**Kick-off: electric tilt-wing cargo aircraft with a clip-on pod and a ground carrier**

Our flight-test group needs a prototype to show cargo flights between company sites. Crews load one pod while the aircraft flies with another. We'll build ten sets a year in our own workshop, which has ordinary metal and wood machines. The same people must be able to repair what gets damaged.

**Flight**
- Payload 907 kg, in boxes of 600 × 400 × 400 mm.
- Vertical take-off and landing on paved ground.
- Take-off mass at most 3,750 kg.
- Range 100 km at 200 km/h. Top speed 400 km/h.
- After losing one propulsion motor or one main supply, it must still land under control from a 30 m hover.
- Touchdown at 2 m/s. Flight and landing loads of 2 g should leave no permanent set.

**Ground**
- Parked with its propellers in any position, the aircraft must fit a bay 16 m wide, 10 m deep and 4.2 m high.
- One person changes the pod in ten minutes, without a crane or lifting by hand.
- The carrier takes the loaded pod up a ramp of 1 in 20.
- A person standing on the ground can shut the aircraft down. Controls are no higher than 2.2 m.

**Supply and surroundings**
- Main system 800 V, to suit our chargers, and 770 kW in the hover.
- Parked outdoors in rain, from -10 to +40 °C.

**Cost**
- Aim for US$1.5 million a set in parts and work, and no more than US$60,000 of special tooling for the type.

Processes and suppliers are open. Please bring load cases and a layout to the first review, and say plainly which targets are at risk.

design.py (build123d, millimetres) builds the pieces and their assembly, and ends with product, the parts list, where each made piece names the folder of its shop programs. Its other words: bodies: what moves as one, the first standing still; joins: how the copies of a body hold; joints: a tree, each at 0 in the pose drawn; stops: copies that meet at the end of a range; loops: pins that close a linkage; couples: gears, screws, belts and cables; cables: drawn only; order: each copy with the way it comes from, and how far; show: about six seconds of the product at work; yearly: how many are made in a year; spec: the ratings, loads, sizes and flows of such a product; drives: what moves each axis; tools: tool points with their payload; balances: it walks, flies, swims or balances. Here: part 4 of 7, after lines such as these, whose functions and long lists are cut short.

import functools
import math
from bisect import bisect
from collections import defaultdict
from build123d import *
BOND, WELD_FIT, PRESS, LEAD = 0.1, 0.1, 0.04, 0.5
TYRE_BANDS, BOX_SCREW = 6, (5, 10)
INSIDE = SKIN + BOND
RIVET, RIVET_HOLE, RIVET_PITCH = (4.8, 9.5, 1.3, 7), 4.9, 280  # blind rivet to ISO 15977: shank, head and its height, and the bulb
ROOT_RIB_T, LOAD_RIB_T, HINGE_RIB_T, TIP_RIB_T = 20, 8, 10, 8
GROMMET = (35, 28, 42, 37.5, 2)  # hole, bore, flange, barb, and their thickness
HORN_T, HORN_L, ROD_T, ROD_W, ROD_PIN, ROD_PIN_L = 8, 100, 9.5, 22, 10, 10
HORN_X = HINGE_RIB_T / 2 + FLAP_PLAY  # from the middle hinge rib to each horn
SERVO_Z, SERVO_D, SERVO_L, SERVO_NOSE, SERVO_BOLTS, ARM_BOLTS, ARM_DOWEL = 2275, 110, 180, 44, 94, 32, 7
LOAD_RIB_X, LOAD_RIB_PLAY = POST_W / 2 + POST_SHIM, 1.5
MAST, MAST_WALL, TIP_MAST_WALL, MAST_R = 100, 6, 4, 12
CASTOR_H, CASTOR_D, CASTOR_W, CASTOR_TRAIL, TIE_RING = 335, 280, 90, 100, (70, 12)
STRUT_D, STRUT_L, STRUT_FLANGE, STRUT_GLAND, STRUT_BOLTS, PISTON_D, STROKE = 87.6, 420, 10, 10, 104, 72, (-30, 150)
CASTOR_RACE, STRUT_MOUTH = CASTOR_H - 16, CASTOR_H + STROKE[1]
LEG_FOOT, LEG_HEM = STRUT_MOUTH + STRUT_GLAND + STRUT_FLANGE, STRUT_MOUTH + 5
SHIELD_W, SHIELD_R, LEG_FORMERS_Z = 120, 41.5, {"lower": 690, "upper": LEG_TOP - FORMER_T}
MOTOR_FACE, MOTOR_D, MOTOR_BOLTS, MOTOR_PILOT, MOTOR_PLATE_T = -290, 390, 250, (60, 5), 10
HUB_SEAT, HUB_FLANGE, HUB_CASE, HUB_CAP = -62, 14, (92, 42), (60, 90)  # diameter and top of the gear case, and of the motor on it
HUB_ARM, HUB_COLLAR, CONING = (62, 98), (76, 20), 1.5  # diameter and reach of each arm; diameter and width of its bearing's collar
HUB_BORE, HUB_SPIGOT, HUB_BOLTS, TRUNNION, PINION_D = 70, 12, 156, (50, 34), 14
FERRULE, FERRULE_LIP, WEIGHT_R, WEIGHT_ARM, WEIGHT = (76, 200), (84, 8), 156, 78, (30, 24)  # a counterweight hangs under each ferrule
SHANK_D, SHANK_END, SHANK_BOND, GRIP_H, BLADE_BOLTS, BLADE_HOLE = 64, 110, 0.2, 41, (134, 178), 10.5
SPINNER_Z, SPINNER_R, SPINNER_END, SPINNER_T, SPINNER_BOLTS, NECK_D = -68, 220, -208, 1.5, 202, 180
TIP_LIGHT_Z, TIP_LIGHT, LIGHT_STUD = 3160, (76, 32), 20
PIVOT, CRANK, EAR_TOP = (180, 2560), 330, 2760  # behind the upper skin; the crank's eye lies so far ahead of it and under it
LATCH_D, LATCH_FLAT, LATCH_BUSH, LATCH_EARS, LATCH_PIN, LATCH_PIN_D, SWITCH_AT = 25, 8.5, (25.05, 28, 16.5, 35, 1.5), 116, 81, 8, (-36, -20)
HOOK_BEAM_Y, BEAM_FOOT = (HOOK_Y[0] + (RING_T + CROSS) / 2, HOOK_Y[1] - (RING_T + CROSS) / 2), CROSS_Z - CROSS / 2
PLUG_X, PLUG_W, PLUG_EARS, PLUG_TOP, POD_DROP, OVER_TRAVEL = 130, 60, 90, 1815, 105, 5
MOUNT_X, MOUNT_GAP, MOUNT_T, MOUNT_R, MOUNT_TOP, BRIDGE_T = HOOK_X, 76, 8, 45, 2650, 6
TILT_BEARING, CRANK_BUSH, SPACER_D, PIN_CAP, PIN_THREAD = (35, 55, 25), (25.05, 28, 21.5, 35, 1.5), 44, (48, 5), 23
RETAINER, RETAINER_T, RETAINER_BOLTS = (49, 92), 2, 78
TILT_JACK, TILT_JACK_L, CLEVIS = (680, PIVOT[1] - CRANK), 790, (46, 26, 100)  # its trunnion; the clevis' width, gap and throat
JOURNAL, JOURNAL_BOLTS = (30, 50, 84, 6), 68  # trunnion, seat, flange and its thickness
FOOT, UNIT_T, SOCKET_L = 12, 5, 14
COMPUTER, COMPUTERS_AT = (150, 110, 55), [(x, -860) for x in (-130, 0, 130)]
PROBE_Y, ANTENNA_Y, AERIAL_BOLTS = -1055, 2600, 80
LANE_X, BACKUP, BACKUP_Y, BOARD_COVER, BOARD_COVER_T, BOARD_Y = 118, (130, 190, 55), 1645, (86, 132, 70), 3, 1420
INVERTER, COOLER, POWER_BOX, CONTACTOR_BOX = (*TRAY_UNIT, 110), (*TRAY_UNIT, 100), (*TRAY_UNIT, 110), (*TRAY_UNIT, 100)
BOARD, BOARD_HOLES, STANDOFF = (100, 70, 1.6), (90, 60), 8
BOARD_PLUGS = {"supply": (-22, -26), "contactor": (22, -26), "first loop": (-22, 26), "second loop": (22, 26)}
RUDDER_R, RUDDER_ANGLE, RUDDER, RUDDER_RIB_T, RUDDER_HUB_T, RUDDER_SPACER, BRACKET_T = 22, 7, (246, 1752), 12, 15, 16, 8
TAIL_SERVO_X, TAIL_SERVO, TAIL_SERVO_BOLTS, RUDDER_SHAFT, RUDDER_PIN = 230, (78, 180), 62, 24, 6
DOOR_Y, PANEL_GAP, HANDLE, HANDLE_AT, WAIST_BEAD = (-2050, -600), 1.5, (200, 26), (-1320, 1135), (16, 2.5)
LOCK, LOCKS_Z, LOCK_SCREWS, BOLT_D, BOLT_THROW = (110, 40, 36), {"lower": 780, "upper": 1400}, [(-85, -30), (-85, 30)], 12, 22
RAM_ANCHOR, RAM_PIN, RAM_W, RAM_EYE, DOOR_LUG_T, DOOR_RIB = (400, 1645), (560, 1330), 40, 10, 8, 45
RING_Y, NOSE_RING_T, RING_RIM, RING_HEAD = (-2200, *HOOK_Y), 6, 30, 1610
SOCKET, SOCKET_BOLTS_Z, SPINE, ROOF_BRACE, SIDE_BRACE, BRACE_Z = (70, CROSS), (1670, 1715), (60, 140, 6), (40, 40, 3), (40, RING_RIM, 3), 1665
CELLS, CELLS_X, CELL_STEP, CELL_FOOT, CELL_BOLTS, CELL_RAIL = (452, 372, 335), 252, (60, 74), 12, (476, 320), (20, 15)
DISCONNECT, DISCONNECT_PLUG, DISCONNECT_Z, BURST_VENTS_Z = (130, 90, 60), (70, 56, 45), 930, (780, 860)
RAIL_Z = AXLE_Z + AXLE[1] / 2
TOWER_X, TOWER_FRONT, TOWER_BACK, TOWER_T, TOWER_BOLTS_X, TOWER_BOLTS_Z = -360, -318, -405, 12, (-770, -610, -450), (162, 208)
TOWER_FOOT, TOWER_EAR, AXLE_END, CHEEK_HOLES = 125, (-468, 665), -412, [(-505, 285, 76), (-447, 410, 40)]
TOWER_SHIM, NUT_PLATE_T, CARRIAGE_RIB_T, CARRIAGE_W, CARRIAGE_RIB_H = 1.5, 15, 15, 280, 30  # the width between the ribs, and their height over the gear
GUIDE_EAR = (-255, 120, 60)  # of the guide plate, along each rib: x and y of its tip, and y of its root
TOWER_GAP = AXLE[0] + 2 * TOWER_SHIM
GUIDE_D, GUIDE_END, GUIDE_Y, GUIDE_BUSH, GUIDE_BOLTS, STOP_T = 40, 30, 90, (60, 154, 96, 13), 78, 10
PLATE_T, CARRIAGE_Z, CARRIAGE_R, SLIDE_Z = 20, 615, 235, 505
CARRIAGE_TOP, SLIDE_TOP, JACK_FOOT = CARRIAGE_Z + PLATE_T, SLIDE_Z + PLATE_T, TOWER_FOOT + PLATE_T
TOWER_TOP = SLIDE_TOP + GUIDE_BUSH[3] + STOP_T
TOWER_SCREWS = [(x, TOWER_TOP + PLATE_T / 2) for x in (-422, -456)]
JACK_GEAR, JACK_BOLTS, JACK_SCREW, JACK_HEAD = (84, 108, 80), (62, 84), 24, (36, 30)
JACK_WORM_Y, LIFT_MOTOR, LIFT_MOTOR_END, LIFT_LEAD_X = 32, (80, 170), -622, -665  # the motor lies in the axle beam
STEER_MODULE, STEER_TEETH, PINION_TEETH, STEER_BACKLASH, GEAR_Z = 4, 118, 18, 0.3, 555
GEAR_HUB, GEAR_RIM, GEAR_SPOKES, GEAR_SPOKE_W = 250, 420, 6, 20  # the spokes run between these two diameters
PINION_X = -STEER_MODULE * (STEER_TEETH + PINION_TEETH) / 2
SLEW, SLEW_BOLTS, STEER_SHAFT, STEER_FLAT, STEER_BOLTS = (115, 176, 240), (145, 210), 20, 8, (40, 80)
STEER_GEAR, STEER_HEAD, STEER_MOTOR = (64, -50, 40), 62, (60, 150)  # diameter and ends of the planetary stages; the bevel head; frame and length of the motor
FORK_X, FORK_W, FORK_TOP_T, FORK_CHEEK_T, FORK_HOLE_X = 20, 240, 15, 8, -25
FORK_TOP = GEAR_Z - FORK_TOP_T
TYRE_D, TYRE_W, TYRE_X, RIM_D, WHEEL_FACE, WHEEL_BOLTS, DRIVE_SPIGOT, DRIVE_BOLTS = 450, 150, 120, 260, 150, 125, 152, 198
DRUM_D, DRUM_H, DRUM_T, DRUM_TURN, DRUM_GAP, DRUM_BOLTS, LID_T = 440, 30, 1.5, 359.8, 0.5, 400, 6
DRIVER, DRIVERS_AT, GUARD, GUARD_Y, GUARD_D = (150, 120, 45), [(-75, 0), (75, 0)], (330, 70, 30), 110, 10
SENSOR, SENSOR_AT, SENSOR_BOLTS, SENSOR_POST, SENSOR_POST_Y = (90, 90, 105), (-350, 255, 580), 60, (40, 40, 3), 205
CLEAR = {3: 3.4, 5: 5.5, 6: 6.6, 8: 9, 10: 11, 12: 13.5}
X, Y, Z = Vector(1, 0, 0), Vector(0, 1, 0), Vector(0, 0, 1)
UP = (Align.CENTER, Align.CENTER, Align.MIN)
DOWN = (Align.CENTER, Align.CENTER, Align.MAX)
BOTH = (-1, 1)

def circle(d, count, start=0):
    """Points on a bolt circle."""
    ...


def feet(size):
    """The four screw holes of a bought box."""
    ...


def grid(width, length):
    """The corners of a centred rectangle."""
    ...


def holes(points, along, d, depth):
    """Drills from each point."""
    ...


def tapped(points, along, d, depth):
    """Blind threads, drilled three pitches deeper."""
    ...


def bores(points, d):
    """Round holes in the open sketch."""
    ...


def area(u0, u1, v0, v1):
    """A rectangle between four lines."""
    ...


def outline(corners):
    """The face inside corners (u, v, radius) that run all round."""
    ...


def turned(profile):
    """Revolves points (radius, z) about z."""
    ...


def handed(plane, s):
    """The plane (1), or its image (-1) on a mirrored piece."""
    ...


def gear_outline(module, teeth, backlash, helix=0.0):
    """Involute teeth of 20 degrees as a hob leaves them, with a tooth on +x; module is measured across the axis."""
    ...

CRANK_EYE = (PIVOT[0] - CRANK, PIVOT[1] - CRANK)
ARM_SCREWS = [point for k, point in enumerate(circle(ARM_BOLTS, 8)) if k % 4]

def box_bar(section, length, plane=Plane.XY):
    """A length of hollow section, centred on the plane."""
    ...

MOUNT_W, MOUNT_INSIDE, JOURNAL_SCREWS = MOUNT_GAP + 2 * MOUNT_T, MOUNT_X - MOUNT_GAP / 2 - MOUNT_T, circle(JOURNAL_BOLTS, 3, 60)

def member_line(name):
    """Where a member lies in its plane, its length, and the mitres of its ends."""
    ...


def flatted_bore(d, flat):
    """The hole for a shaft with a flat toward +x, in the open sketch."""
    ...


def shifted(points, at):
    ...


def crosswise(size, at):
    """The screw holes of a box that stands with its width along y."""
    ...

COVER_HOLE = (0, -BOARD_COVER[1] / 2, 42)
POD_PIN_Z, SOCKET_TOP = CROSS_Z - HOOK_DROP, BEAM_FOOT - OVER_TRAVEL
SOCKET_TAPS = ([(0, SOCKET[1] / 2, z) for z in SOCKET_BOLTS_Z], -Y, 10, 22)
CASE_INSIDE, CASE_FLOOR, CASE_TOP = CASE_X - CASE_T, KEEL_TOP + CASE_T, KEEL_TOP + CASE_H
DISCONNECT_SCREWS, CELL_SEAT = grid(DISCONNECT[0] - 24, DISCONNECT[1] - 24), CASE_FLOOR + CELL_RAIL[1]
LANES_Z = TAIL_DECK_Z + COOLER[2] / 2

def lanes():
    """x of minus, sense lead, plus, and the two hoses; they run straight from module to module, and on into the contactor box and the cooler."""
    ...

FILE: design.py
# ---------------------------------------------------------------- carrier: a corner
GUIDES = [(TOWER_X, s * GUIDE_Y) for s in BOTH]
JACK_SCREWS = shifted(grid(*JACK_BOLTS), (TOWER_X, 0))
GUIDE_L, TOP_CLAMPS = TOWER_TOP - JACK_FOOT, [(TOWER_X, s * 35) for s in BOTH]


def make_tower_cheek():
    """It rises from the axle beam to a pointed ear; its toe carries the foot."""
    heel, (ear_x, ear_z) = TOWER_BOLTS_X[0] - 50, TOWER_EAR
    with BuildPart() as piece:
        with BuildSketch(Plane.XZ):
            add(outline([(heel, TOWER_FOOT, 45), (heel, RAIL_Z + 10, 50), (-492, 365, 130), (ear_x, ear_z, 8), (TOWER_BACK, TOWER_TOP + 40, 30), (TOWER_BACK, JACK_FOOT + 70, 40),
                         (TOWER_FRONT, JACK_FOOT + 25, 20), (TOWER_FRONT, TOWER_FOOT, 0)]))
            bores([(x, z) for x in TOWER_BOLTS_X for z in TOWER_BOLTS_Z], CLEAR[12])
            bores(TOWER_SCREWS, CLEAR[8])
            for x, z, d in CHEEK_HOLES:
                bores([(x, z)], d)
        extrude(amount=TOWER_T / 2, both=True)
    return piece.part


def make_tower_foot():
    with BuildPart() as piece:
        with BuildSketch():
            add(area(AXLE_END + 2, TOWER_FRONT, -TOWER_GAP / 2, TOWER_GAP / 2))
            bores(GUIDES, GUIDE_END + 0.05)
            bores([(TOWER_X, 0)], JACK_SCREW + 6)
            bores(JACK_SCREWS, CLEAR[8])
        extrude(amount=PLATE_T)
    return piece.part


def make_tower_top():
    """It lies between the cheeks, and holds the upper ends of the guides."""
    half, back = TOWER_GAP / 2, TOWER_SCREWS[1][0] - 14
    side = [(TOWER_X - 18, half - 60, 15), (TOWER_BACK, half - 32, 20), (back, half - 32, 10), (back, half, 0), (TOWER_X + 30, half, 28), (TOWER_X + 30, half - 55, 15), (TOWER_X + 14, half - 75, 15)]
    with BuildPart() as piece:
        with BuildSketch():
            add(outline(side + [(u, -v, r) for u, v, r in side[::-1]]))
            bores(GUIDES, GUIDE_END + 0.05)
            bores(TOP_CLAMPS, CLEAR[8])
        extrude(amount=PLATE_T)
        for s in BOTH:
            tapped([(x, s * half, PLATE_T / 2) for x, _ in TOWER_SCREWS], Y * -s, 8, 20)
    return piece.part


def make_stop_ring():
    with BuildPart() as piece:
        with BuildSketch():
            Circle(GUIDE_BUSH[0] / 2 - 1)
            bores([(0, 0)], GUIDE_D + 0.4)
        extrude(amount=STOP_T)
    return piece.part


BUSH_SCREWS = [p for at in GUIDES for p in shifted(circle(GUIDE_BOLTS, 4, 45), at)]
STEER_SCREWS = shifted(grid(*STEER_BOLTS), (PINION_X, 0))
DRUM_POSTS = circle(DRUM_BOLTS, 4, 45)


def make_carriage():
    half = CARRIAGE_W / 2 + CARRIAGE_RIB_T
    side = [(PINION_X - 48, 50, 20), (PINION_X - 18, half, 10), (-150, half, 0)]
    with BuildPart() as piece:
        with BuildSketch():
            Circle(CARRIAGE_R)
            add(outline(side + [(u, -v, r) for u, v, r in side[::-1]]))
            bores([(0, 0)], SLEW[0])
            bores(circle(SLEW_BOLTS[0], 6), CLEAR[8])
            bores(circle(290, 3), 110)
            bores([(PINION_X, 0)], STEER_GEAR[0] + 0.2)
            bores(STEER_SCREWS + DRUM_POSTS, 6)
        extrude(amount=PLATE_T)
    return piece.part


def make_carriage_rib():
    """It passes over the gear, and cranks down behind it to the guide plate."""
    over, end = CARRIAGE_Z - CARRIAGE_RIB_H, CARRIAGE_R - 65
    with BuildPart() as piece:
        with BuildSketch(Plane.XZ):
            add(outline([(PINION_X - 10, CARRIAGE_Z, 0), (end, CARRIAGE_Z, 0), (end - 60, over, 30), (-206, over, 25), (-222, SLIDE_Z + 10, 30), (-290, SLIDE_Z - 35, 40), (TOWER_BACK, SLIDE_Z - 15, 12),
                         (TOWER_BACK, SLIDE_TOP + 12, 12)]))
        extrude(amount=CARRIAGE_RIB_T / 2, both=True)
    return piece.part


def make_guide_plate():
    """It carries both spline nuts; the chassis hangs from it by the jack's screw. Its ears take the moment of the ribs."""
    tip_x, tip_y, root_y = GUIDE_EAR
    side = [(2 * TOWER_X - TOWER_FRONT, CARRIAGE_W / 2, 0), (tip_x, CARRIAGE_W / 2, 0), (tip_x, tip_y, 10), (TOWER_FRONT, root_y, 20)]
    with BuildPart() as piece:
        with BuildSketch():
            add(outline(side + [(u, -v, r) for u, v, r in side[::-1]]))
            bores(GUIDES, GUIDE_BUSH[0] + 0.05)
            bores(BUSH_SCREWS, 8)
            bores([(TOWER_X, 0)], CLEAR[12])
        extrude(amount=PLATE_T)
    return piece.part


@functools.cache
def make_steering_gear():
    with BuildSketch() as openings:
        Circle(GEAR_RIM / 2)
        Circle(GEAR_HUB / 2, mode=Mode.SUBTRACT)
        with PolarLocations(GEAR_RIM / 2, GEAR_SPOKES):
            Rectangle(GEAR_RIM, GEAR_SPOKE_W, mode=Mode.SUBTRACT)
        fillet(openings.vertices(), 15)
    with BuildPart() as piece:
        with BuildSketch():
            add(Face(gear_outline(STEER_MODULE, STEER_TEETH, STEER_BACKLASH)))
            bores([(0, 0)], SLEW[0])
            bores(circle(SLEW_BOLTS[1], 6), CLEAR[8])
            add(openings.sketch, mode=Mode.SUBTRACT)
        extrude(amount=PLATE_T)
    return piece.part


def make_steering_pinion():
    with BuildPart() as piece:
        with BuildSketch():
            add(Face(gear_outline(STEER_MODULE, PINION_TEETH, STEER_BACKLASH)))
            flatted_bore(STEER_SHAFT, STEER_FLAT)
        extrude(amount=PLATE_T)
    return piece.part


def make_fork_top():
    with BuildPart() as piece:
        with BuildSketch():
            RectangleRounded(300, FORK_W + 10, 15)
            bores([(FORK_HOLE_X, 0)], 60)
            bores(circle(SLEW_BOLTS[1], 6), CLEAR[8])
        extrude(amount=FORK_TOP_T)
    return piece.part


def make_fork_leg():
    high = FORK_TOP - TYRE_D / 2
    with BuildPart() as piece:
        with BuildSketch(Plane.YZ):
            add(outline([(s * FORK_W / 2, z, r) for s, z, r in ((-1, -125, 90), (-1, high, 0), (1, high, 0), (1, -125, 90))]))
            bores([(0, 0)], DRIVE_SPIGOT + 0.3)
            bores(circle(DRIVE_BOLTS, 6), 10)
        extrude(amount=PLATE_T)
    return piece.part


def make_fork_cheek():
    with BuildPart() as piece:
        with BuildSketch(Plane.XZ):
            add(outline([(FORK_X, FORK_TOP, 0), (FORK_X, 200, 0), (-60, 200, 30), (-135, 330, 60), (-135, FORK_TOP, 0)]))
        extrude(amount=FORK_CHEEK_T / 2, both=True)
    return piece.part


def make_drum():
    """It shuts in the loop of cable that lets the fork turn; the slit is its seam."""
    with BuildPart() as piece:
        revolve(Plane.XZ * area(DRUM_D / 2 - DRUM_T, DRUM_D / 2, DRUM_GAP, DRUM_H), Axis.Z, DRUM_TURN)
    return piece.part


GUARD_FEET = grid(GUARD[0], 2 * GUARD_Y)
DRIVER_SCREWS = [p for at in DRIVERS_AT for p in crosswise(DRIVER, at)]
LID_HOLE = (0, 165)


def make_drum_lid():
    with BuildPart() as piece:
        with BuildSketch():
            Circle(CARRIAGE_R - 5)
            bores(DRUM_POSTS, CLEAR[6])
            bores(DRIVER_SCREWS, 5)
            bores(GUARD_FEET, GUARD_D + 0.3)
            bores([LID_HOLE], GROMMET[0])
        extrude(amount=LID_T)
    return piece.part


def make_guard():
    x, (_, high, radius) = GUARD[0] / 2, GUARD
    with BuildPart() as piece:
        with BuildLine(Plane.XZ) as path:
            FilletPolyline((-x, 0), (-x, high), (x, high), (x, 0), radius=radius)
        with BuildSketch(Plane.XY) as rod:
            with Locations((-x, 0)):
                Circle(GUARD_D / 2)
        sweep(rod.sketch, path.line)
    return piece.part


SENSOR_ARM_L, SENSOR_POST_L = SENSOR_POST_Y - SENSOR_POST[1] / 2 - TOWER_GAP / 2 - TOWER_T, SENSOR_AT[2] - UNIT_T - TOWER_FOOT


def make_sensor_arm():
    with BuildPart() as piece:
        box_bar(SENSOR_POST, SENSOR_ARM_L, Plane.XZ)
    return piece.part


def make_sensor_post():
    with BuildPart() as piece:
        box_bar(SENSOR_POST, SENSOR_POST_L)
    return piece.part


def make_sensor_plate():
    near, half = SENSOR_POST_Y - SENSOR_POST[1] / 2 - SENSOR_AT[1], SENSOR_BOLTS / 2 + 14
    side = [(-SENSOR_POST[0] / 2, near, 0), (-half, -12, 10), (-half, 16, 10)]
    with BuildPart() as piece:
        with BuildSketch():
            add(outline(side + [(-u, v, r) for u, v, r in side[::-1]]))
            bores(circle(SENSOR_BOLTS, 2), CLEAR[6])
        extrude(amount=UNIT_T)
    return piece.part


# ---------------------------------------------------------------- bought parts
def ring(bore, d, z0, z1):
    turned([(bore / 2, z0), (d / 2, z0), (d / 2, z1), (bore / 2, z1)])


def hexagon(flats, z0, z1, mode=Mode.ADD):
    with BuildSketch(Plane.XY.offset(z0)) as section:
        RegularPolygon(flats / 2, 6, major_radius=False)
    extrude(section.sketch, z1 - z0, mode=mode)


def socket(point, into):
    """A keyed socket for a round plug."""
    holes([point], into, 14, 6)


def at_height(points, z):
    return [(u, v, z) for u, v in points]


CAP_HEADS = {3: (5.5, 2.5), 5: (8.5, 4), 6: (10, 5), 8: (13, 6), 10: (16, 8), 12: (18, 10)}
BUTTON_HEADS = {5: (9.5, 2.75, 3), 6: (10.5, 3.3, 4)}
LOCK_NUTS = {10: (16, 8.4, 11.4), 16: (24, 14.8, 19.6)}
FIT_BOLTS = {12: (10, 16, 18, 9, 6), 16: (12, 18, 24, 11, 8), 20: (16, 22, 30, 14, 10)}  # ISO 7379 by its shoulder: thread and its length, head and its height, key


def make_cap_screw(d, length):
    head, key = CAP_HEADS[d]
    with BuildPart() as piece:
        turned([(0, -length), (d / 2, -length), (d / 2, 0), (head / 2, 0), (head / 2, d), (0, d)])
        hexagon(key, 0.45 * d, d, Mode.SUBTRACT)
    return piece.part


def make_button_screw(d, length):
    head, high, key = BUTTON_HEADS[d]
    with BuildPart() as piece:
        turned([(0, -length), (d / 2, -length), (d / 2, 0), (head / 2, 0), (0.28 * head, high), (0, high)])
        hexagon(key, 0.4 * high, high, Mode.SUBTRACT)
    return piece.part


def make_rivet(grip):
    """A blind rivet, as set."""
    shank, head, high, bulb = RIVET
    with BuildPart() as piece:
        turned([(0, high), (head / 2, high), (head / 2, 0), (shank / 2, 0), (shank / 2, -grip), (bulb / 2, -grip), (bulb / 2, -grip - 2), (0, -grip - 2)])
    return piece.part


def make_lock_nut(d):
    flats, body, high = LOCK_NUTS[d]
    with BuildPart() as piece:
        hexagon(flats, 0, body)
        Cylinder(0.46 * flats, high, align=UP)
        holes([(0, 0, 0)], Z, d, high)
    return piece.part


WASHER_T = 2.5


def make_large_washer():
    with BuildPart() as piece:
        ring(10.5, 30, 0, WASHER_T)
    return piece.part


def make_dowel(d, length):
    with BuildPart() as piece:
        Cylinder(d / 2, length, align=UP)
        chamfer(piece.edges().filter_by(GeomType.CIRCLE), d / 10)
    return piece.part


def make_shoulder_screw(length):
    shoulder = length + 0.2
    with BuildPart() as piece:
        turned([(0, -13), (4, -13), (4, 0), (ROD_PIN / 2, 0), (ROD_PIN / 2, shoulder), (8, shoulder), (8, shoulder + 7), (0, shoulder + 7)])
        hexagon(5, shoulder + 3, shoulder + 7, Mode.SUBTRACT)
    return piece.part


def make_fit_bolt(d, length):
    thread, tail, head, high, key = FIT_BOLTS[d]
    with BuildPart() as piece:
        turned([(0, -length - tail), (thread / 2, -length - tail), (thread / 2, -length), (d / 2 - 0.3, -length), (d / 2 - 0.02, 0.3 - length), (d / 2 - 0.02, 0), (head / 2, 0), (head / 2, high), (0, high)])
        hexagon(key, 0.4 * high, high, Mode.SUBTRACT)
    return piece.part


def make_standoff(d, length, stud, flats):
    with BuildPart() as piece:
        hexagon(flats, 0, length)
        Cylinder(d / 2, stud, align=DOWN)
        holes([(0, 0, length)], -Z, d, 2 * d)
    return piece.part


def make_flanged_bush(bore, d, length, rim, t):
    with BuildPart() as piece:
        turned([(bore / 2, t), (rim / 2, t), (rim / 2, 0), (d / 2, 0), (d / 2, t - length + 2 * LEAD), (d / 2 - LEAD, t - length), (bore / 2, t - length)])
    return piece.part


def make_grommet(t):
    hole, bore, rim, barb, lip = GROMMET
    with BuildPart() as piece:
        turned([(bore / 2, t / 2 + lip), (rim / 2, t / 2 + lip), (rim / 2, t / 2), (hole / 2, t / 2), (hole / 2, -t / 2), (barb / 2, -t / 2), (hole / 2 - 1, -t / 2 - lip), (bore / 2, -t / 2 - lip)])
    return piece.part


def make_ring(bore, d, width):
    with BuildPart() as piece:
        ring(bore, d, 0, width)
        chamfer(piece.edges().filter_by(GeomType.CIRCLE), 0.5)
    return piece.part


JACK_REACH, JACK_MOTOR_X, JACK_MOTOR_L, JACK_BLOCK = TILT_JACK[0] - CRANK_EYE[0], 80, 240, 90


def make_tilt_jack_case():
    """z runs from its trunnions to the rod's eye; both motors lie beside the tube, on the differential at its end."""
    with BuildPart() as piece:
        ring(0, 66, -TILT_JACK_L, 0)
        Box(MOUNT_GAP - 1, JACK_BLOCK, JACK_BLOCK)
        Cylinder(JOURNAL[0] / 2 - 0.025, MOUNT_W + 2 * JOURNAL[3], rotation=(0, 90, 0))
        chamfer([piece.edges().sort_by(Axis.X)[k] for k in (0, -1)], 1)
        with BuildSketch(Plane.XY.offset(-TILT_JACK_L)):
            SlotCenterToCenter(2 * JACK_MOTOR_X, 100)
        extrude(amount=-100)
        for s in BOTH:
            with Locations((s * JACK_MOTOR_X, 0, -TILT_JACK_L)):
                Cylinder(42, JACK_MOTOR_L, align=UP)
            socket((s * JACK_MOTOR_X, 0, JACK_MOTOR_L - TILT_JACK_L), -Z)
        holes([(0, 0, JACK_BLOCK / 2)], -Z, 45.1, TILT_JACK_L + JACK_BLOCK / 2 - 10)
    return piece.part


def make_tilt_jack_rod():
    width, gap, throat = CLEVIS
    with BuildPart() as piece:
        with BuildSketch(Plane.YZ):
            add(outline([(s * 28, JACK_REACH + v, r) for s, v, r in ((-1, -throat - 20, 4), (-1, 28, 27), (1, 28, 27), (1, -throat - 20, 4))]))
            bores([(0, JACK_REACH)], round(CRANK_BUSH[0]))
        extrude(amount=width / 2, both=True)
        with Locations((0, 0, JACK_REACH)):
            Box(gap, 60, 2 * throat, mode=Mode.SUBTRACT)
        ring(0, 45, 2 * CRANK + 20 - TILT_JACK_L, JACK_REACH - throat - 20)
    return piece.part


def make_tilt_bearing_inner():
    with BuildPart() as piece:
        ring(*TILT_BEARING[:2], -TILT_BEARING[2] / 2, TILT_BEARING[2] / 2)
        Sphere(23.5, mode=Mode.INTERSECT)
    return piece.part


def make_bearing_retainer():
    """One on each face of a root rib holds the tilt bearing's outer ring against side loads."""
    with BuildPart() as piece:
        with BuildSketch():
            Circle(RETAINER[1] / 2)
            bores([(0, 0)], RETAINER[0])
            bores(circle(RETAINER_BOLTS, 4, 45), CLEAR[5])
        extrude(amount=RETAINER_T)
    return piece.part


def make_tilt_bearing_outer():
    with BuildPart() as piece:
        ring(*TILT_BEARING[:2], -ROOT_RIB_T / 2, ROOT_RIB_T / 2)
        Sphere(23.55, mode=Mode.SUBTRACT)
    return piece.part


def aerial_foot():
    with BuildSketch() as foot:
        SlotCenterToCenter(AERIAL_BOLTS, 30)
        bores(circle(AERIAL_BOLTS, 2), CLEAR[5])
    extrude(foot.sketch, UNIT_T)


PROBE_END = (0, 14, COMPUTER[2] / 2)


def make_air_data_probe():
    with BuildPart() as piece:
        aerial_foot()
        Box(24, 2 * PROBE_END[1], 40, align=UP)
        with Locations(Plane(PROBE_END, z_dir=-Y)):
            Cylinder(5, 220, align=UP)
        socket(PROBE_END, -Y)
    return piece.part


ANTENNA_SOCKET = (0, -32, 14)


def make_antenna():
    with BuildPart() as piece:
        aerial_foot()
        turned([(0, 0), (32, 0), (32, 24), (20, 36), (5, 40), (3, 130), (0, 130)])
        socket(ANTENNA_SOCKET, Y)
    return piece.part


LATCH_CAN, SWITCH_L = (65, -34, 38), 40


def make_latch_motor_case():
    with BuildPart() as piece:
        with BuildSketch():
            SlotCenterToCenter(LATCH_EARS, 26)
            bores(circle(LATCH_EARS, 2), CLEAR[10])
        extrude(amount=8)
        Cylinder(38, LATCH_PIN - 11, align=UP)
        with Locations((0, *LATCH_CAN[1:])):
            Cylinder(22, 2 * LATCH_CAN[0], rotation=(0, 90, 0))
        for s in BOTH:
            socket((s * LATCH_CAN[0], *LATCH_CAN[1:]), X * -s)
        holes([(0, 0, 0)], Z, 40.2, LATCH_PIN)
    return piece.part


def make_latch_motor_hub():
    with BuildPart() as piece:
        ring(LATCH_D + 0.05, 40, 1, LATCH_PIN + 11)
        holes([(-20, 0, LATCH_PIN)], X, LATCH_PIN_D, 40)
    return piece.part


def make_hook_switch():
    with BuildPart() as piece:
        Cylinder(6, SWITCH_L, align=DOWN)
    return piece.part


CONTACTS = at_height(circle(28, 2), PLUG_TOP)


def make_power_plug():
    """The aircraft's half, which is dead when it is bare."""
    with BuildPart() as piece:
        with BuildSketch(Plane.XY.offset(BEAM_FOOT)):
            SlotCenterToCenter(PLUG_EARS, 24)
            bores(circle(PLUG_EARS, 2), CLEAR[5])
        extrude(amount=-UNIT_T)
        with Locations((0, 0, BEAM_FOOT)):
            Box(PLUG_W, PLUG_W, SOCKET_TOP - PLUG_TOP - 0.5, align=DOWN)
        with Locations(*CONTACTS):
            Cylinder(7, 48)
    return piece.part


def make_power_socket():
    """The battery's half, with touch-proof contacts. They float in their housing, and are drawn fixed"""
    with BuildPart() as piece:
        with Locations((0, 0, PLUG_TOP)):
            Box(*SOCKET[:2], PLUG_TOP - RING_HEAD, align=DOWN)
        holes(CONTACTS, -Z, 14.2, 32)
        holes(*SOCKET_TAPS)
    return piece.part


def socket_pitch(size):
    return min(70, size[1] / 2 - 34)


def box_socket(size, side, column, row=0):
    """The mouth of a socket. Each side has three columns, from -1 to 1, and a high box two rows."""
    return Vector(side * (size[0] / 2 + SOCKET_L), column * socket_pitch(size), size[2] * ((1 + row) / 3 if size[2] > 100 else 0.5))


def make_box(size, fins=0, hole=CLEAR[5]):
    """A sealed unit on two feet, with keyed sockets over them; a driver has fins."""
    (width, length, height), d = size, min(28, socket_pitch(size) - 3)
    with BuildPart() as piece:
        with BuildSketch():
            RectangleRounded(width + 4 * FOOT - 4, length, 8)
            bores(feet(size), hole)
        extrude(amount=UNIT_T)
        with BuildSketch():
            RectangleRounded(width, length, 10)
        extrude(amount=height - 8 * bool(fins))
        with Locations(*[Plane(box_socket(size, s, column, row), z_dir=X * s) for s in BOTH for column in (-1, 0, 1) for row in range(1 + (height > 100))]):
            Cylinder(d / 2, SOCKET_L, align=DOWN)
        if fins:
            with GridLocations(width / fins, 0, fins - 1, 1):
                Box(3, length - 20, height, align=UP)
    return piece.part


def captive_screws(d, length, points):
    """An airborne unit comes with captive screws, so that none can drop among the 800 V leads. They are drawn in one with its case"""
    add([Pos(point) * make_cap_screw(d, length) for point in points])


def make_flight_box(size):
    with BuildPart() as piece:
        add(make_box(size))
        captive_screws(*BOX_SCREW, at_height(feet(size), UNIT_T))
    return piece.part


def make_cooler(size):
    """Its fan draws the air through the slots, toward its feet."""
    with BuildPart() as piece:
        add(make_flight_box(size))
        with GridLocations(24, 0, (size[0] - 16) // 24, 1):
            Box(20, size[1] - 30, size[2], align=UP, mode=Mode.SUBTRACT)
    return piece.part


CELL_SOCKETS, CELL_SCREWS = CELLS[1] / 2 - CELL_STEP[0] + SOCKET_L, (8, 25, at_height(grid(*CELL_BOLTS), CELL_SEAT + CELL_FOOT))


def make_battery_module():
    """On a step at each end lie two touch-proof poles, the sense socket and two dry-break couplings. It hangs between two rails by four M8."""
    with BuildPart() as piece:
        with Locations((0, 0, CASE_FLOOR + 1)):
            Box(*CELLS[:2], CELLS[2] - CELL_STEP[1], align=UP)
            Box(CELLS[0], CELLS[1] - 2 * CELL_STEP[0], CELLS[2], align=UP)
        with BuildSketch(Plane.XY.offset(CELL_SEAT)):
            Rectangle(CELL_BOLTS[0] + CELL_RAIL[0], CELLS[1])
            bores(grid(*CELL_BOLTS), CLEAR[8])
        extrude(amount=CELL_FOOT)
        with Locations(*[(x - CELLS_X, 0, LANES_Z) for x in lanes()]):
            Cylinder(14, 2 * CELL_SOCKETS, rotation=(90, 0, 0))
        captive_screws(*CELL_SCREWS)
    return piece.part


DISCONNECT_TAPS, DISCONNECT_POLES = (at_height(DISCONNECT_SCREWS, 0), -Z, 5, 12), at_height(circle(70, 2), -DISCONNECT[2] - SOCKET_L)


def make_service_disconnect():
    """The plug with the string's fuse is pulled by its handle, from the open door; it is drawn in one with its base"""
    with BuildPart() as piece:
        for (width, length, height), way in ((DISCONNECT, -1), (DISCONNECT_PLUG, 1)):
            with BuildSketch():
                RectangleRounded(width, length, 8)
            extrude(amount=way * height)
        with Locations((0, 0, DISCONNECT_PLUG[2] - 8)):
            Box(DISCONNECT_PLUG[0] - 20, DISCONNECT_PLUG[1], 20, align=DOWN, mode=Mode.SUBTRACT)
        with Locations(*DISCONNECT_POLES):
            Cylinder(14, SOCKET_L, align=UP)
        holes(*DISCONNECT_TAPS)
    return piece.part


STATOR_TAPS = (at_height(circle(MOTOR_BOLTS, 8, 22.5), MOTOR_FACE), Z, 10, 20)
HUB_SCREWS = circle(HUB_BOLTS, 4, 35) + circle(HUB_BOLTS, 4, 55)
ROTOR_TAPS = [(at_height(HUB_SCREWS, HUB_SEAT), -Z, 10, 24), (at_height(circle(SPINNER_BOLTS, 4, 45), SPINNER_Z), -Z, 6, 14)]


def make_motor_stator():
    pilot, end, core = MOTOR_PILOT[0] / 2, MOTOR_FACE - MOTOR_PILOT[1], MOTOR_D / 2 - 20
    with BuildPart() as piece:
        turned([(0, end), (pilot - 1, end), (pilot, end + 1), (pilot, MOTOR_FACE), (145, MOTOR_FACE), (core, MOTOR_FACE + 24), (core, MOTOR_FACE + 120), (0, MOTOR_FACE + 120)])
        holes(*STATOR_TAPS)
    return piece.part


def make_motor_rotor():
    """Propeller flange: eight M10 on a circle of 156 round a spigot of 70."""
    bell, gap, spigot, end = MOTOR_D / 2, MOTOR_D / 2 - 19.9, HUB_BORE / 2 - 0.02, HUB_SEAT + HUB_SPIGOT
    rim, inside, top = (MOTOR_FACE + rise for rise in (26, 120.1, 135))
    with BuildPart() as piece:
        turned([(0, inside), (gap, inside), (gap, rim), (bell, rim), (bell, top - 7), (bell - 7, top), (110, top), (110, SPINNER_Z), (NECK_D / 2, SPINNER_Z),
                (NECK_D / 2, HUB_SEAT), (spigot, HUB_SEAT), (spigot, end - 1), (spigot - 1, end), (0, end)])
        for taps in ROTOR_TAPS:
            holes(*taps)
    return piece.part


ARMS = [Rot(0, 0, 90 * k) * Rot(0, -CONING, 0) for k in range(4)]  # x runs along a blade


def make_pitch_hub():
    """An open cross on a flange. The gear motor on top turns all four grips by one crown wheel."""
    arms = [Plane(arm * Rot(0, 90, 0)) for arm in ARMS]
    with BuildPart() as piece:
        for (d, top), corner in ((HUB_CASE, 3), (HUB_CAP, 9)):
            with Locations((0, 0, HUB_SEAT)):
                Cylinder(d / 2, top - HUB_SEAT, rotation=(0, 0, 45), align=UP)
            chamfer(piece.edges().sort_by(Axis.Z)[-1], corner)
        ring(0, NECK_D, HUB_SEAT, HUB_SEAT + HUB_FLANGE)
        for arm in arms:
            with Locations(arm.offset(HUB_ARM[1])):
                Cylinder(HUB_ARM[0] / 2, HUB_ARM[1] - TRUNNION[1] + 1, align=DOWN)
                Cylinder(HUB_COLLAR[0] / 2, HUB_COLLAR[1], align=DOWN)
            holes([arm.z_dir * TRUNNION[1]], arm.z_dir, TRUNNION[0] + 0.06, HUB_ARM[1])
            holes([arm.z_dir * PINION_D], arm.z_dir, PINION_D + 0.2, TRUNNION[1])
        holes([(0, 0, HUB_SEAT)], Z, HUB_BORE, HUB_SPIGOT + 1)
        holes([(0, 0, HUB_SEAT)], Z, 3 * PINION_D, PINION_D - HUB_SEAT)
        holes(at_height(HUB_SCREWS, HUB_SEAT), Z, CLEAR[10], HUB_FLANGE)
    return piece.part

def make_blade_grip():
    """x runs along the blade, whose shank is bonded and bolted in the ferrule. The counterweight eases the blade's pull toward flat pitch."""
    pinion, trunnion, start, shoulder = PINION_D / 2, TRUNNION[0] / 2, TRUNNION[1] + 0.1, HUB_ARM[1] + 0.1
    wall, mouth, lip, bore = FERRULE[0] / 2, FERRULE[1], FERRULE_LIP[0] / 2, SHANK_D / 2 + SHANK_BOND
    with BuildPart() as piece:
        with BuildSketch():
            Polygon((0.6, 0), (0.6 + pinion, pinion), (start, pinion), (start, trunnion), (shoulder, trunnion), (shoulder, lip), (shoulder + FERRULE_LIP[1], lip), (shoulder + FERRULE_LIP[1], wall),
                    (mouth - FERRULE_LIP[1], wall), (mouth - FERRULE_LIP[1], lip), (mouth, lip), (mouth, 0), align=None)
        revolve(axis=Axis.X)
        with Locations(*[(r, 0, 0) for r in BLADE_BOLTS]):
            Cylinder(11, 2 * GRIP_H)
        with Locations((WEIGHT_R, 0, -WEIGHT_ARM)):
            Cylinder(7, WEIGHT_ARM, align=UP)
            Cylinder(WEIGHT[0] / 2, WEIGHT[1], rotation=(0, 90, 0))
        holes([(SHANK_END, 0, 0)], X, 2 * bore, mouth)
        holes([(r, 0, GRIP_H) for r in BLADE_BOLTS], -Z, BLADE_HOLE, 2 * GRIP_H)
    return piece.part


SERVO_REACH = LOAD_RIB_X + LOAD_RIB_T - HORN_X - HORN_T
SERVO_TAPS, ARM_TAPS = (at_height(circle(SERVO_BOLTS, 4, 45), 0), -Z, 8, 16), (at_height(ARM_SCREWS, SERVO_REACH), -Z, 6, 12)
TAIL_SERVO_TAPS = (at_height(circle(TAIL_SERVO_BOLTS, 4, 45), 0), -Z, 6, 14)


def make_servo_case():
    with BuildPart() as piece:
        turned([(0, -SERVO_L), (SERVO_D / 2 - 4, -SERVO_L), (SERVO_D / 2, 4 - SERVO_L), (SERVO_D / 2, 0), (SERVO_NOSE / 2, 0), (SERVO_NOSE / 2, SERVO_REACH - 16.1),
                (15.05, SERVO_REACH - 16.1), (15.05, 0), (0, 0)])
        holes(*SERVO_TAPS)
        socket((0, 0, -SERVO_L), Z)
    return piece.part


def make_servo_output():
    with BuildPart() as piece:
        turned([(0, 0.1), (15, 0.1), (15, SERVO_REACH - 16), (22, SERVO_REACH - 16), (22, SERVO_REACH), (0, SERVO_REACH)])
        holes(*ARM_TAPS)
        with Locations(*at_height(circle(ARM_BOLTS, 2), SERVO_REACH)):
            Cylinder(ARM_DOWEL / 2 - 0.015, HORN_T - 0.5, align=UP)
        chamfer(piece.edges().group_by(Axis.Z)[-1], LEAD)
    return piece.part


def make_tail_servo_case():
    radius, length = TAIL_SERVO[0] / 2, TAIL_SERVO[1]
    with BuildPart() as piece:
        turned([(0, -length), (radius - 3, -length), (radius, 3 - length), (radius, 0), (15, 0), (15, BRACKET_T), (12.05, BRACKET_T), (12.05, -20), (0, -20)])
        holes(*TAIL_SERVO_TAPS)
        for s in BOTH:
            socket((0, s * radius, 30 - length), Y * -s)
    return piece.part


def make_tail_servo_output():
    shoulder = RUDDER[0] - TAIL_SERVO_X
    with BuildPart() as piece:
        ring(0, RUDDER_SHAFT - 0.02, -19.9, shoulder + RUDDER_HUB_T)
        holes([(0, -RUDDER_SHAFT, shoulder + RUDDER_HUB_T / 2)], Y, RUDDER_PIN, 2 * RUDDER_SHAFT)
    return piece.part


PISTON_HEAD = LEG_FOOT + STRUT_L - STROKE[1] - 60


def make_strut_cylinder():
    """It bears in the leg's foot and, by a sprung nylon ring on its head, in the mast. Its stroke takes a touchdown at 2 m/s with 2 g."""
    radius, bore, top, ledge = STRUT_D / 2, PISTON_D / 2 + 0.03, LEG_FOOT + STRUT_L, PISTON_HEAD + STROKE[0]
    with BuildPart() as piece:
        with BuildSketch(Plane.XY.offset(LEG_FOOT)):
            RectangleRounded(MAST, MAST, MAST_R)
            bores([(0, 0)], STRUT_D - 2)
            bores(circle(STRUT_BOLTS, 4, 45), CLEAR[8])
        extrude(amount=-STRUT_FLANGE)
        turned([(bore, STRUT_MOUTH), (radius, STRUT_MOUTH), (radius, top - 3), (radius - 3, top), (0, top), (0, top - 10), (bore + 4, top - 10), (bore + 4, ledge), (bore, ledge)])
    return piece.part


def make_castor_stem():
    """The strut's piston, with the plate that the castor swivels under."""
    radius = PISTON_D / 2
    with BuildPart() as piece:
        with BuildSketch(Plane.XY.offset(CASTOR_RACE)):
            RectangleRounded(SHIELD_W - 2 * INSIDE, SHIELD_W - 2 * INSIDE, SHIELD_R - INSIDE)
        extrude(amount=CASTOR_H - CASTOR_RACE)
        turned([(0, CASTOR_RACE - 14), (20, CASTOR_RACE - 14), (20, CASTOR_H), (radius, CASTOR_H), (radius, PISTON_HEAD), (radius + 4, PISTON_HEAD), (radius + 4, PISTON_HEAD + 25),
                (0, PISTON_HEAD + 25)])
    return piece.part


def make_castor_fork():
    """It carries the tie-down ring."""
    axle, top, gap, (ring_d, rod) = CASTOR_D / 2, CASTOR_RACE - 0.1, CASTOR_W / 2 + 3, TIE_RING
    eye = -70 - ring_d / 2
    with BuildPart() as piece:
        extrude(Plane.YZ * outline([(-66, top, 10), (70, top, 30), (CASTOR_TRAIL + 36, axle - 30, 26), (CASTOR_TRAIL - 26, axle - 36, 22), (-66, 240, 50)]), gap + 8, both=True)
        with Locations((0, 0, top - 22)):
            Box(2 * gap, 400, 400, align=DOWN, mode=Mode.SUBTRACT)
        with Locations((0, CASTOR_TRAIL, axle)):
            Cylinder(12.5, 2 * gap + 30, rotation=(0, 90, 0))
        holes([(0, 0, top)], -Z, 40.2, 14)
        with Locations((0, CASTOR_TRAIL, top - 12)):
            Box(50, 90, 6, align=DOWN)  # the brake's pedal
        extrude(Plane.YZ * area(eye + rod, -60, top - 22, top), rod / 2 + 4, both=True)
        with Locations(Plane((0, eye, top - 16), Z, X)):
            Torus((ring_d - rod) / 2, rod / 2)
    return piece.part


def tyred(corners):
    """A wheel; its tyre's shoulders are rounded in narrow bands"""
    edges = outline(corners).wire().order_edges()
    points = [edge @ (k / TYRE_BANDS) for edge in edges for k in range(TYRE_BANDS if edge.geom_type == GeomType.CIRCLE else 1)]
    turned([(point.X, point.Y) for point in points])


def make_castor_wheel():
    radius, half = CASTOR_D / 2, CASTOR_W / 2
    side = [(12.55, half + 2.9, 0), (30, half + 2.9, 0), (34, 14, 0), (78, 14, 0), (82, half, 0), (radius, half, 34)]
    with BuildPart() as piece:
        tyred(side + [(r, -z, corner) for r, z, corner in side[::-1]])
    return piece.part


LOCK_SOCKET = (-LOCK[0] + 15, 0, LOCK[2])


def make_door_lock():
    with BuildPart() as piece:
        Box(*LOCK, align=(Align.MAX, Align.CENTER, Align.MIN))
        with BuildSketch():
            SlotCenterPoint((LOCK_SCREWS[0][0], 0), LOCK_SCREWS[0], 20)
            bores(LOCK_SCREWS, CLEAR[5])
        extrude(amount=UNIT_T)
        holes([(0, 0, LOCK[2] / 2)], -X, BOLT_D + 0.1, 3 * BOLT_THROW)
        socket(LOCK_SOCKET, -Z)
    return piece.part


def make_door_bolt():
    """Its cone draws the door onto the seal."""
    with BuildPart() as piece:
        with Locations(Plane((BOLT_THROW, 0, LOCK[2] / 2), z_dir=X)):
            Cylinder(BOLT_D / 2, 3 * BOLT_THROW, align=DOWN)
        chamfer(piece.edges().sort_by(Axis.X)[-1], 3, 8, reference=piece.faces().sort_by(Axis.X)[-1])
    return piece.part


RAM_L = math.dist(RAM_ANCHOR, RAM_PIN)


def make_ram_case():
    with BuildPart() as piece:
        with BuildSketch(Plane.YZ):
            add(outline([(-17, -17, 16), (-17, RAM_L - 50, 3), (17, RAM_L - 50, 3), (17, -17, 16)]))
            bores([(0, 0)], ROD_PIN + 0.05)
        extrude(amount=RAM_W / 2, both=True)
        holes([(0, 0, RAM_L - 50)], -Z, 20.1, RAM_L - 80)
        socket((-RAM_W / 2, 0, 60), X)
    return piece.part


def make_ram_rod():
    with BuildPart() as piece:
        ring(0, 20, 40, RAM_L - 45)
        with BuildSketch(Plane.YZ):
            add(outline([(-8, RAM_L - 45, 0), (-11, RAM_L + 11, 9), (11, RAM_L + 11, 9), (8, RAM_L - 45, 0)]))
            bores([(0, RAM_L)], ROD_PIN + 0.05)
        extrude(amount=RAM_EYE / 2, both=True)
    return piece.part


def make_door_pull():
    with BuildPart() as piece:
        with BuildSketch(Plane.YZ):
            SlotOverall(HANDLE[0] - 0.1, HANDLE[1] - 0.1)
        extrude(amount=-26)
        with BuildSketch(Plane.YZ):
            SlotOverall(HANDLE[0] - 5, HANDLE[1] - 5)
        extrude(amount=-24, mode=Mode.SUBTRACT)
    return piece.part


def make_spline_shaft():
    """Its ball tracks are left out"""
    end, half = GUIDE_END / 2, GUIDE_L / 2
    side = [(GUIDE_D / 2, half - 1), (GUIDE_D / 2 - 1, half), (end, half), (end, half + PLATE_T - 2), (end - 1, half + PLATE_T - 1), (0, half + PLATE_T - 1)]
    with BuildPart() as piece:
        turned([(r, -z) for r, z in side[::-1]] + side)
    return piece.part


def make_spline_nut():
    d, length, rim, t = GUIDE_BUSH
    with BuildPart() as piece:
        ring(GUIDE_D + 0.05, d, t - length, t)
        ring(GUIDE_D + 0.05, rim, 0, t)
        holes(at_height(circle(GUIDE_BOLTS, 4, 45), t), -Z, CLEAR[8], t)
    return piece.part


JACK_TAP, JACK_FEET = ([(0, 0, SLIDE_Z - JACK_FOOT)], -Z, 12, 25), (at_height(grid(*JACK_BOLTS), 0), Z, 8, 18)


def make_jack_case():
    """A worm-gear screw jack, with bell housing and motor on its worm. 2.4 N m at 3,000 rpm, through 20:1 and a lead of 5 at 22 % in all, give 13 kN at 12.5 mm/s."""
    (frame, length), high = LIFT_MOTOR, JACK_GEAR[2]
    worm = Plane((LIFT_MOTOR_END - TOWER_X, JACK_WORM_Y, high / 2), Y, X)
    with BuildPart() as piece:
        Box(*JACK_GEAR, align=UP)
        fillet(piece.edges().filter_by(Axis.Z), 8)
        ring(0, 2 * JACK_SCREW, high, high + 10)
        with Locations(worm):
            Cylinder(21, TOWER_X - LIFT_MOTOR_END, align=UP)
        with BuildSketch(worm):
            RectangleRounded(frame, frame, 12)
        extrude(amount=length)
        holes([(0, 0, 0)], Z, JACK_SCREW + 0.1, high + 10)
        holes(*JACK_FEET)
        socket(worm.origin, X)
    return piece.part


def make_jack_rod():
    """The keyed screw Tr 24 x 5 with its head; its thread is drawn plain"""
    top = SLIDE_Z - JACK_FOOT
    with BuildPart() as piece:
        ring(0, JACK_SCREW, 2, top)
        ring(0, JACK_HEAD[0], top - JACK_HEAD[1], top)
        holes(*JACK_TAP)
    return piece.part


SLEW_FOOT = GEAR_Z + PLATE_T
SLEW_TAPS = [(at_height(circle(SLEW_BOLTS[0], 6), CARRIAGE_Z), -Z, 8, 20), (at_height(circle(SLEW_BOLTS[1], 6), SLEW_FOOT), Z, 8, 20)]


def make_slewing_inner():
    with BuildPart() as piece:
        ring(SLEW[0], SLEW[1] - 0.1, SLEW_FOOT + 5, CARRIAGE_Z)
        holes(*SLEW_TAPS[0])
    return piece.part


def make_slewing_outer():
    with BuildPart() as piece:
        ring(SLEW[1], SLEW[2], SLEW_FOOT, CARRIAGE_Z - 5)
        holes(*SLEW_TAPS[1])
    return piece.part


STEER_FLANGE, STEER_SOCKET = 8, Vector(0, STEER_HEAD / 2 + STEER_MOTOR[1], STEER_GEAR[2] + STEER_HEAD / 2)
STEER_TAP = ([(0, 0, GEAR_Z + 0.5 - CARRIAGE_TOP)], Z, 10, 20)


def make_steering_motor_case():
    """1.27 N m at 3,000 rpm, through 40:1 at 88 % and 118:18 at 97 %, give 284 N m at the fork, at 68 degrees a second."""
    (d, low, high), (frame, length) = STEER_GEAR, STEER_MOTOR
    with BuildPart() as piece:
        with Locations((0, 0, high)):
            Box(STEER_HEAD, STEER_HEAD, STEER_HEAD, align=UP)
        fillet(piece.edges().filter_by(Axis.Y), 14)
        ring(0, d, low, high + 14)
        with BuildSketch():
            RectangleRounded(d + 4, STEER_BOLTS[1] + 18, 12)
            bores(grid(*STEER_BOLTS), CLEAR[6])
        extrude(amount=STEER_FLANGE)
        with BuildSketch(Plane(STEER_SOCKET, X, -Y)):
            RectangleRounded(frame, frame, 16)
        extrude(amount=length)
        holes([(0, 0, low)], Z, 28.1, -low)
        socket(STEER_SOCKET, -Y)
    return piece.part


def make_steering_motor_shaft():
    end = GEAR_Z + 0.5 - CARRIAGE_TOP
    with BuildPart() as piece:
        ring(0, STEER_SHAFT, end, -0.1)
        extrude(Plane.XY.offset(end) * area(STEER_FLAT, STEER_SHAFT, -STEER_SHAFT, STEER_SHAFT), PLATE_T, mode=Mode.SUBTRACT)
        ring(0, 28, SLEW_FOOT - CARRIAGE_TOP, -0.1)
        holes(*STEER_TAP)
    return piece.part


DRIVE_FLANGE, DRIVE_END, DRIVE_R = 12, -170, 85
WHEEL_TAPS = (at_height(circle(WHEEL_BOLTS, 6, 30), WHEEL_FACE), -Z, 12, 22)
WHEEL_DISC = 12


def make_wheel_drive_case():
    face = FORK_X - DRIVE_FLANGE
    with BuildPart() as piece:
        turned([(0, DRIVE_END), (70, DRIVE_END), (DRIVE_R, DRIVE_END + 15), (DRIVE_R, face), (109, face), (109, FORK_X), (DRIVE_SPIGOT / 2, FORK_X), (DRIVE_SPIGOT / 2, WHEEL_FACE - 30.1),
                (40.05, WHEEL_FACE - 30.1), (40.05, 60), (0, 60)])
        holes(at_height(circle(DRIVE_BOLTS, 6), face), Z, CLEAR[10], DRIVE_FLANGE)
        socket((0, DRIVE_R, FORK_HOLE_X), -Y)
    return piece.part


def make_wheel_drive_flange():
    with BuildPart() as piece:
        turned([(0, 60.1), (40, 60.1), (40, WHEEL_FACE - 30), (75, WHEEL_FACE - 30), (75, WHEEL_FACE), (40, WHEEL_FACE), (40, WHEEL_FACE + 16), (34, WHEEL_FACE + 22), (0, WHEEL_FACE + 22)])
        holes(*WHEEL_TAPS)
    return piece.part


def make_carrier_wheel():
    """A pressed-on tyre with three grooves, on a dished steel rim."""
    r, rim, inner, outer, disc = TYRE_D / 2, RIM_D / 2, TYRE_X - TYRE_W / 2, TYRE_X + TYRE_W / 2, WHEEL_FACE + WHEEL_DISC
    with BuildPart() as piece:
        tyred([(40.1, WHEEL_FACE, 0), (40.1, disc, 0), (88, disc, 0), (rim - 12, outer - 8, 0), (rim, outer - 8, 0), (rim + 20, outer, 30), (r, outer, 40), (r, inner, 40),
               (rim + 20, inner, 30), (rim, inner + 8, 0), (rim - 12, inner + 8, 0), (rim - 20, WHEEL_FACE, 0)])
        for z in (TYRE_X - 28, TYRE_X, TYRE_X + 28):
            revolve(Plane.XZ * area(r - 6, r + 1, z - 3, z + 3), Axis.Z, mode=Mode.SUBTRACT)
        holes(WHEEL_TAPS[0], Z, CLEAR[12], WHEEL_DISC)
    return piece.part


SENSOR_TAPS, SENSOR_SOCKET = (at_height(circle(SENSOR_BOLTS, 2), 0), Z, 6, 12), Vector(-SENSOR[0] / 2, 0, 25)


def make_sensor_head():
    """A lidar behind two windows, with a stub aerial; the docking camera hangs under it."""
    _, length, high = SENSOR
    with BuildPart() as piece:
        Box(*SENSOR, align=UP)
        fillet(piece.edges().filter_by(Axis.Z), 16)
        fillet(piece.edges().group_by(Axis.Z)[-1], 6)
        with Locations((0, 0, 0.6 * high)):
            Cylinder(20, length + 12, rotation=(90, 0, 0))
        with Locations((0, 20 - length / 2, high)):
            Cone(7, 4, 40, align=UP)
        with Locations((0, length / 2 - 5, 10)):
            Cylinder(21, 70, align=DOWN)
        holes(*SENSOR_TAPS)
        socket(SENSOR_SOCKET, X)
    return piece.part


def make_panel_fitting(head, high, deep=47):
    """What stands in a 22 mm hole of the control panel, without its ring nut."""
    with BuildPart() as piece:
        turned([(0, -deep), (11, -deep), (11, 0), (14.75, 0), (14.75, high / 3), (head / 2 - 4, high / 3), (head / 2 - 4, high / 2), (head / 2, high / 2), (head / 2, high - 4), (head / 2 - 6, high), (0, high)])
    return piece.part


def make_position_light():
    radius, high = TIP_LIGHT[0] / 2, TIP_LIGHT[1]
    with BuildPart() as piece:
        revolve(Plane.XZ * outline([(0, -LIGHT_STUD, 0), (11, -LIGHT_STUD, 0), (11, 0, 0), (radius, 0, 0), (radius - 8, high, high), (0, high, 0)]), Axis.Z)
    return piece.part


def make_ring_nut():
    with BuildPart() as piece:
        ring(22, 29, 0, 6)
    return piece.part


# ---------------------------------------------------------------- the board that lets the contactors close
def make_interlock_board():
    with BuildPart() as piece:
        with BuildSketch():
            Rectangle(*BOARD[:2])
            bores(grid(*BOARD_HOLES), 3.2)
        extrude(amount=BOARD[2])
    return piece.part


# ---------------------------------------------------------------- where each copy lies, what holds it, and when it goes in
PLACES, BODIES = defaultdict(list), defaultdict(list)
JOINS, JOINTS, DRIVES, LOOPS, COUPLES, STOPS, CABLES = [], [], [], [], [], [], []
SCREWS, WIRED = {}, {}  # WIRED: the frame of each electric unit, for its cables
SIDES = {-1: "starboard", 1: "port"}


def at(point, z_dir=Z, x_dir=None):
    return Plane(origin=point, x_dir=x_dir, z_dir=z_dir).location


def turn(side):
    """Turns what is drawn for +x round to the other side."""
    return Rot(0, 0, 90 - 90 * side)


def listed(vector):
    return [round(value, 4) for value in vector]


def join(how, copies, others):
    JOINS.extend([a, b, how] for a in copies for b in others)


FLIGHT_BOXES = {"Flight computer": COMPUTER, "Distribution box": POWER_BOX, "Backup battery": BACKUP, "Contactor box": CONTACTOR_BOX, "Inverter": INVERTER, "Cooler": COOLER}


class Bench:
    """A sub-assembly: copies laid out in one frame, in the order in which they go in."""

    def __init__(self, name, body, frame=Location(), steps=None):
        self.name, self.body, self.frame, self.steps = name, body, frame, [] if steps is None else steps

    def within(self, frame, body=None):
        """The same bench, seen from another frame."""
        return Bench(self.name, body or self.body, self.frame * frame, self.steps)

    def aside(self, name, body=None):
        return Bench(name, body or self.body, self.frame)

    def point(self, point):
        return listed((self.frame * Pos(Vector(point))).position)

    def way(self, vector):
        return listed((self.frame * Pos(Vector(vector))).position - self.frame.position)

    def lay(self, piece, places, body=None):
        names = [f"{piece}-{len(PLACES[piece]) + k + 1}" for k in range(len(places))]
        PLACES[piece] += [self.frame * place for place in places]
        BODIES[body or self.body] += names
        return names

    def step(self, names, moves):
        """moves lead from the copies' place outward."""
        step = {"put": list(names)}
        if len(moves) == 1:
            step.update({"from": self.way(moves[0].normalized()), "travel": round(moves[0].length, 1)})
        elif moves:
            step["path"] = [self.way(move) for move in moves]
        self.steps.append(step)
        return names

    def put(self, piece, places, *moves, body=None, **joins):
        names = self.step(self.lay(piece, places if isinstance(places, list) else [places], body), moves)
        for how, others in joins.items():
            join(how, names, others)
        return names

    def unit(self, parts, place, *moves):
        """A bought unit, whose parts (piece, body) go in together."""
        return self.step([self.lay(piece, [place], body)[0] for piece, body in parts], moves)

    def take(self, group, *moves):
        self.steps.append({"group": group.name, "steps": group.steps})
        self.step(["@" + group.name], moves)

    def screws(self, d, length, points, along, grip=None, body=None, button=False, then=(), nut_then=()):
        """Screws whose heads bear at the points, with a lock nut each if a grip is given. then: the way on from their holes."""
        piece = f"{'Button screw' if button else 'Screw'} M{d}x{length}"
        SCREWS[piece] = {"bought": f"{'ISO7380' if button else 'ISO4762'} M{d}x{length}"}
        names = self.put(piece, [at(p, -along) for p in points], along * -(length + 2), *then, body=body)
        if grip:
            self.put(f"Lock nut M{d}", [at(Vector(p) + along * grip, along) for p in points], along * (length - grip + 2), *nut_then, body=body)
        return names

    def fit_bolts(self, size, points, along):
        self.put("Fit bolt {}x{}".format(*size), [at(p, -along) for p in points], along * -40)

    def joint(self, name, on, point, axis, span=None, kind="hinge", moves=None, **more):
        JOINTS.append({"name": name, "type": kind, "on": on, "moves": moves or name, "at": self.point(point), "axis": self.way(axis), **({"range": span} if span else {}), **more})

    def loop(self, a, b, point, axis):
        LOOPS.append({"between": [a, b], "at": self.point(point), "axis": self.way(axis)})

    def box(self, piece, size, place, *moves, then=()):
        """A bought box, screwed down by its feet. then: a way that box and screws share."""
        on, seat = self.within(place), Plane(place)
        self.put(piece, place, *(moves or then or [seat.z_dir * 150]))
        if piece not in FLIGHT_BOXES:
            self.screws(*BOX_SCREW, [seat.from_local_coords(p) for p in at_height(feet(size), UNIT_T)], -seat.z_dir, then=then)
        on.size = size
        return on

    def grommets(self, t, points, out):
        """One in each hole of a wall t thick; the points lie on the face that looks out."""
        self.put(f"Grommet {t} mm", [at(Vector(p) - out * (t / 2), out) for p in points], out * 15)

    def cover_screws(self, planes, length=8):
        """An M5 in each plane, into a nut block or strip."""
        for plane in planes:
            self.screws(5, length, [plane.origin], -plane.z_dir, button=True)

    def cowl_screws(self, planes, s):
        """The screws of a formed half (1), or of its mirror image (-1)."""
        self.cover_screws([handed(plane, s).offset(2 * BOND) for plane in planes], 10)

    def rivets(self, piece, planes, into):
        """A row of blind rivets, which are set behind the copies named."""
        self.put(piece, [plane.location for plane in planes], planes[0].z_dir * 25, stake=into)

    def run(self, *points, body=None):
        """Corners of a cable's way."""
        return [(body or self.body, Vector(self.point(point))) for point in points]

    def lead(self, side, column, length, row=0):
        """The way straight out of a socket of this box."""
        mouth = box_socket(self.size, side, column, row)
        return self.run(mouth, mouth + X * (side * length))

    def plug(self, name, rise=30):
        """The way straight up from a plug of this board."""
        return self.run((*BOARD_PLUGS[name], 12), (*BOARD_PLUGS[name], 12 + rise))

    def way_out(self, name, length):
        """The way from a plug of this board out through its cover."""
        (u, v), z = BOARD_PLUGS[name], COVER_HOLE[2] - STANDOFF
        lane = math.copysign(6 + u / 8, v)
        return self.plug(name, z - 12) + self.run((54, lane, z), (length - COVER_HOLE[1], lane, z))

    def board(self, place):
        on, posts = self.within(place), grid(*BOARD_HOLES)
        on.put("Board standoff", [Pos(*p) for p in posts], Z * 20)
        on.put("Interlock board", Pos(0, 0, STANDOFF), Z * 50)
        on.screws(3, 6, at_height(posts, STANDOFF + BOARD[2]), -Z)
        return on.within(Pos(0, 0, STANDOFF))

    def fittings(self, pieces, points, out, t, then=(), nut_then=()):
        """Switches and sockets in a panel t thick, each with its ring nut."""
        for piece, point in zip(pieces, points):
            self.put(piece, at(point, out), out * 80, *then)
        self.put("Ring nut", [at(Vector(p) - out * t, -out) for p in points], out * -60, *nut_then)


def drive(joint, by, rated, peak, speed, brake=True):
    DRIVES.append({"joint": joint, "by": by, "rated": rated, "peak": peak, "speed": speed, "brake": brake})


def members(bench, name, places, way, onto):
    """Members of the truss; each place moves or turns the plane that the member is drawn in."""
    return bench.put(name, [place * member_line(name)[0] for place in places], *[way * 60][:len(onto)], weld=onto)
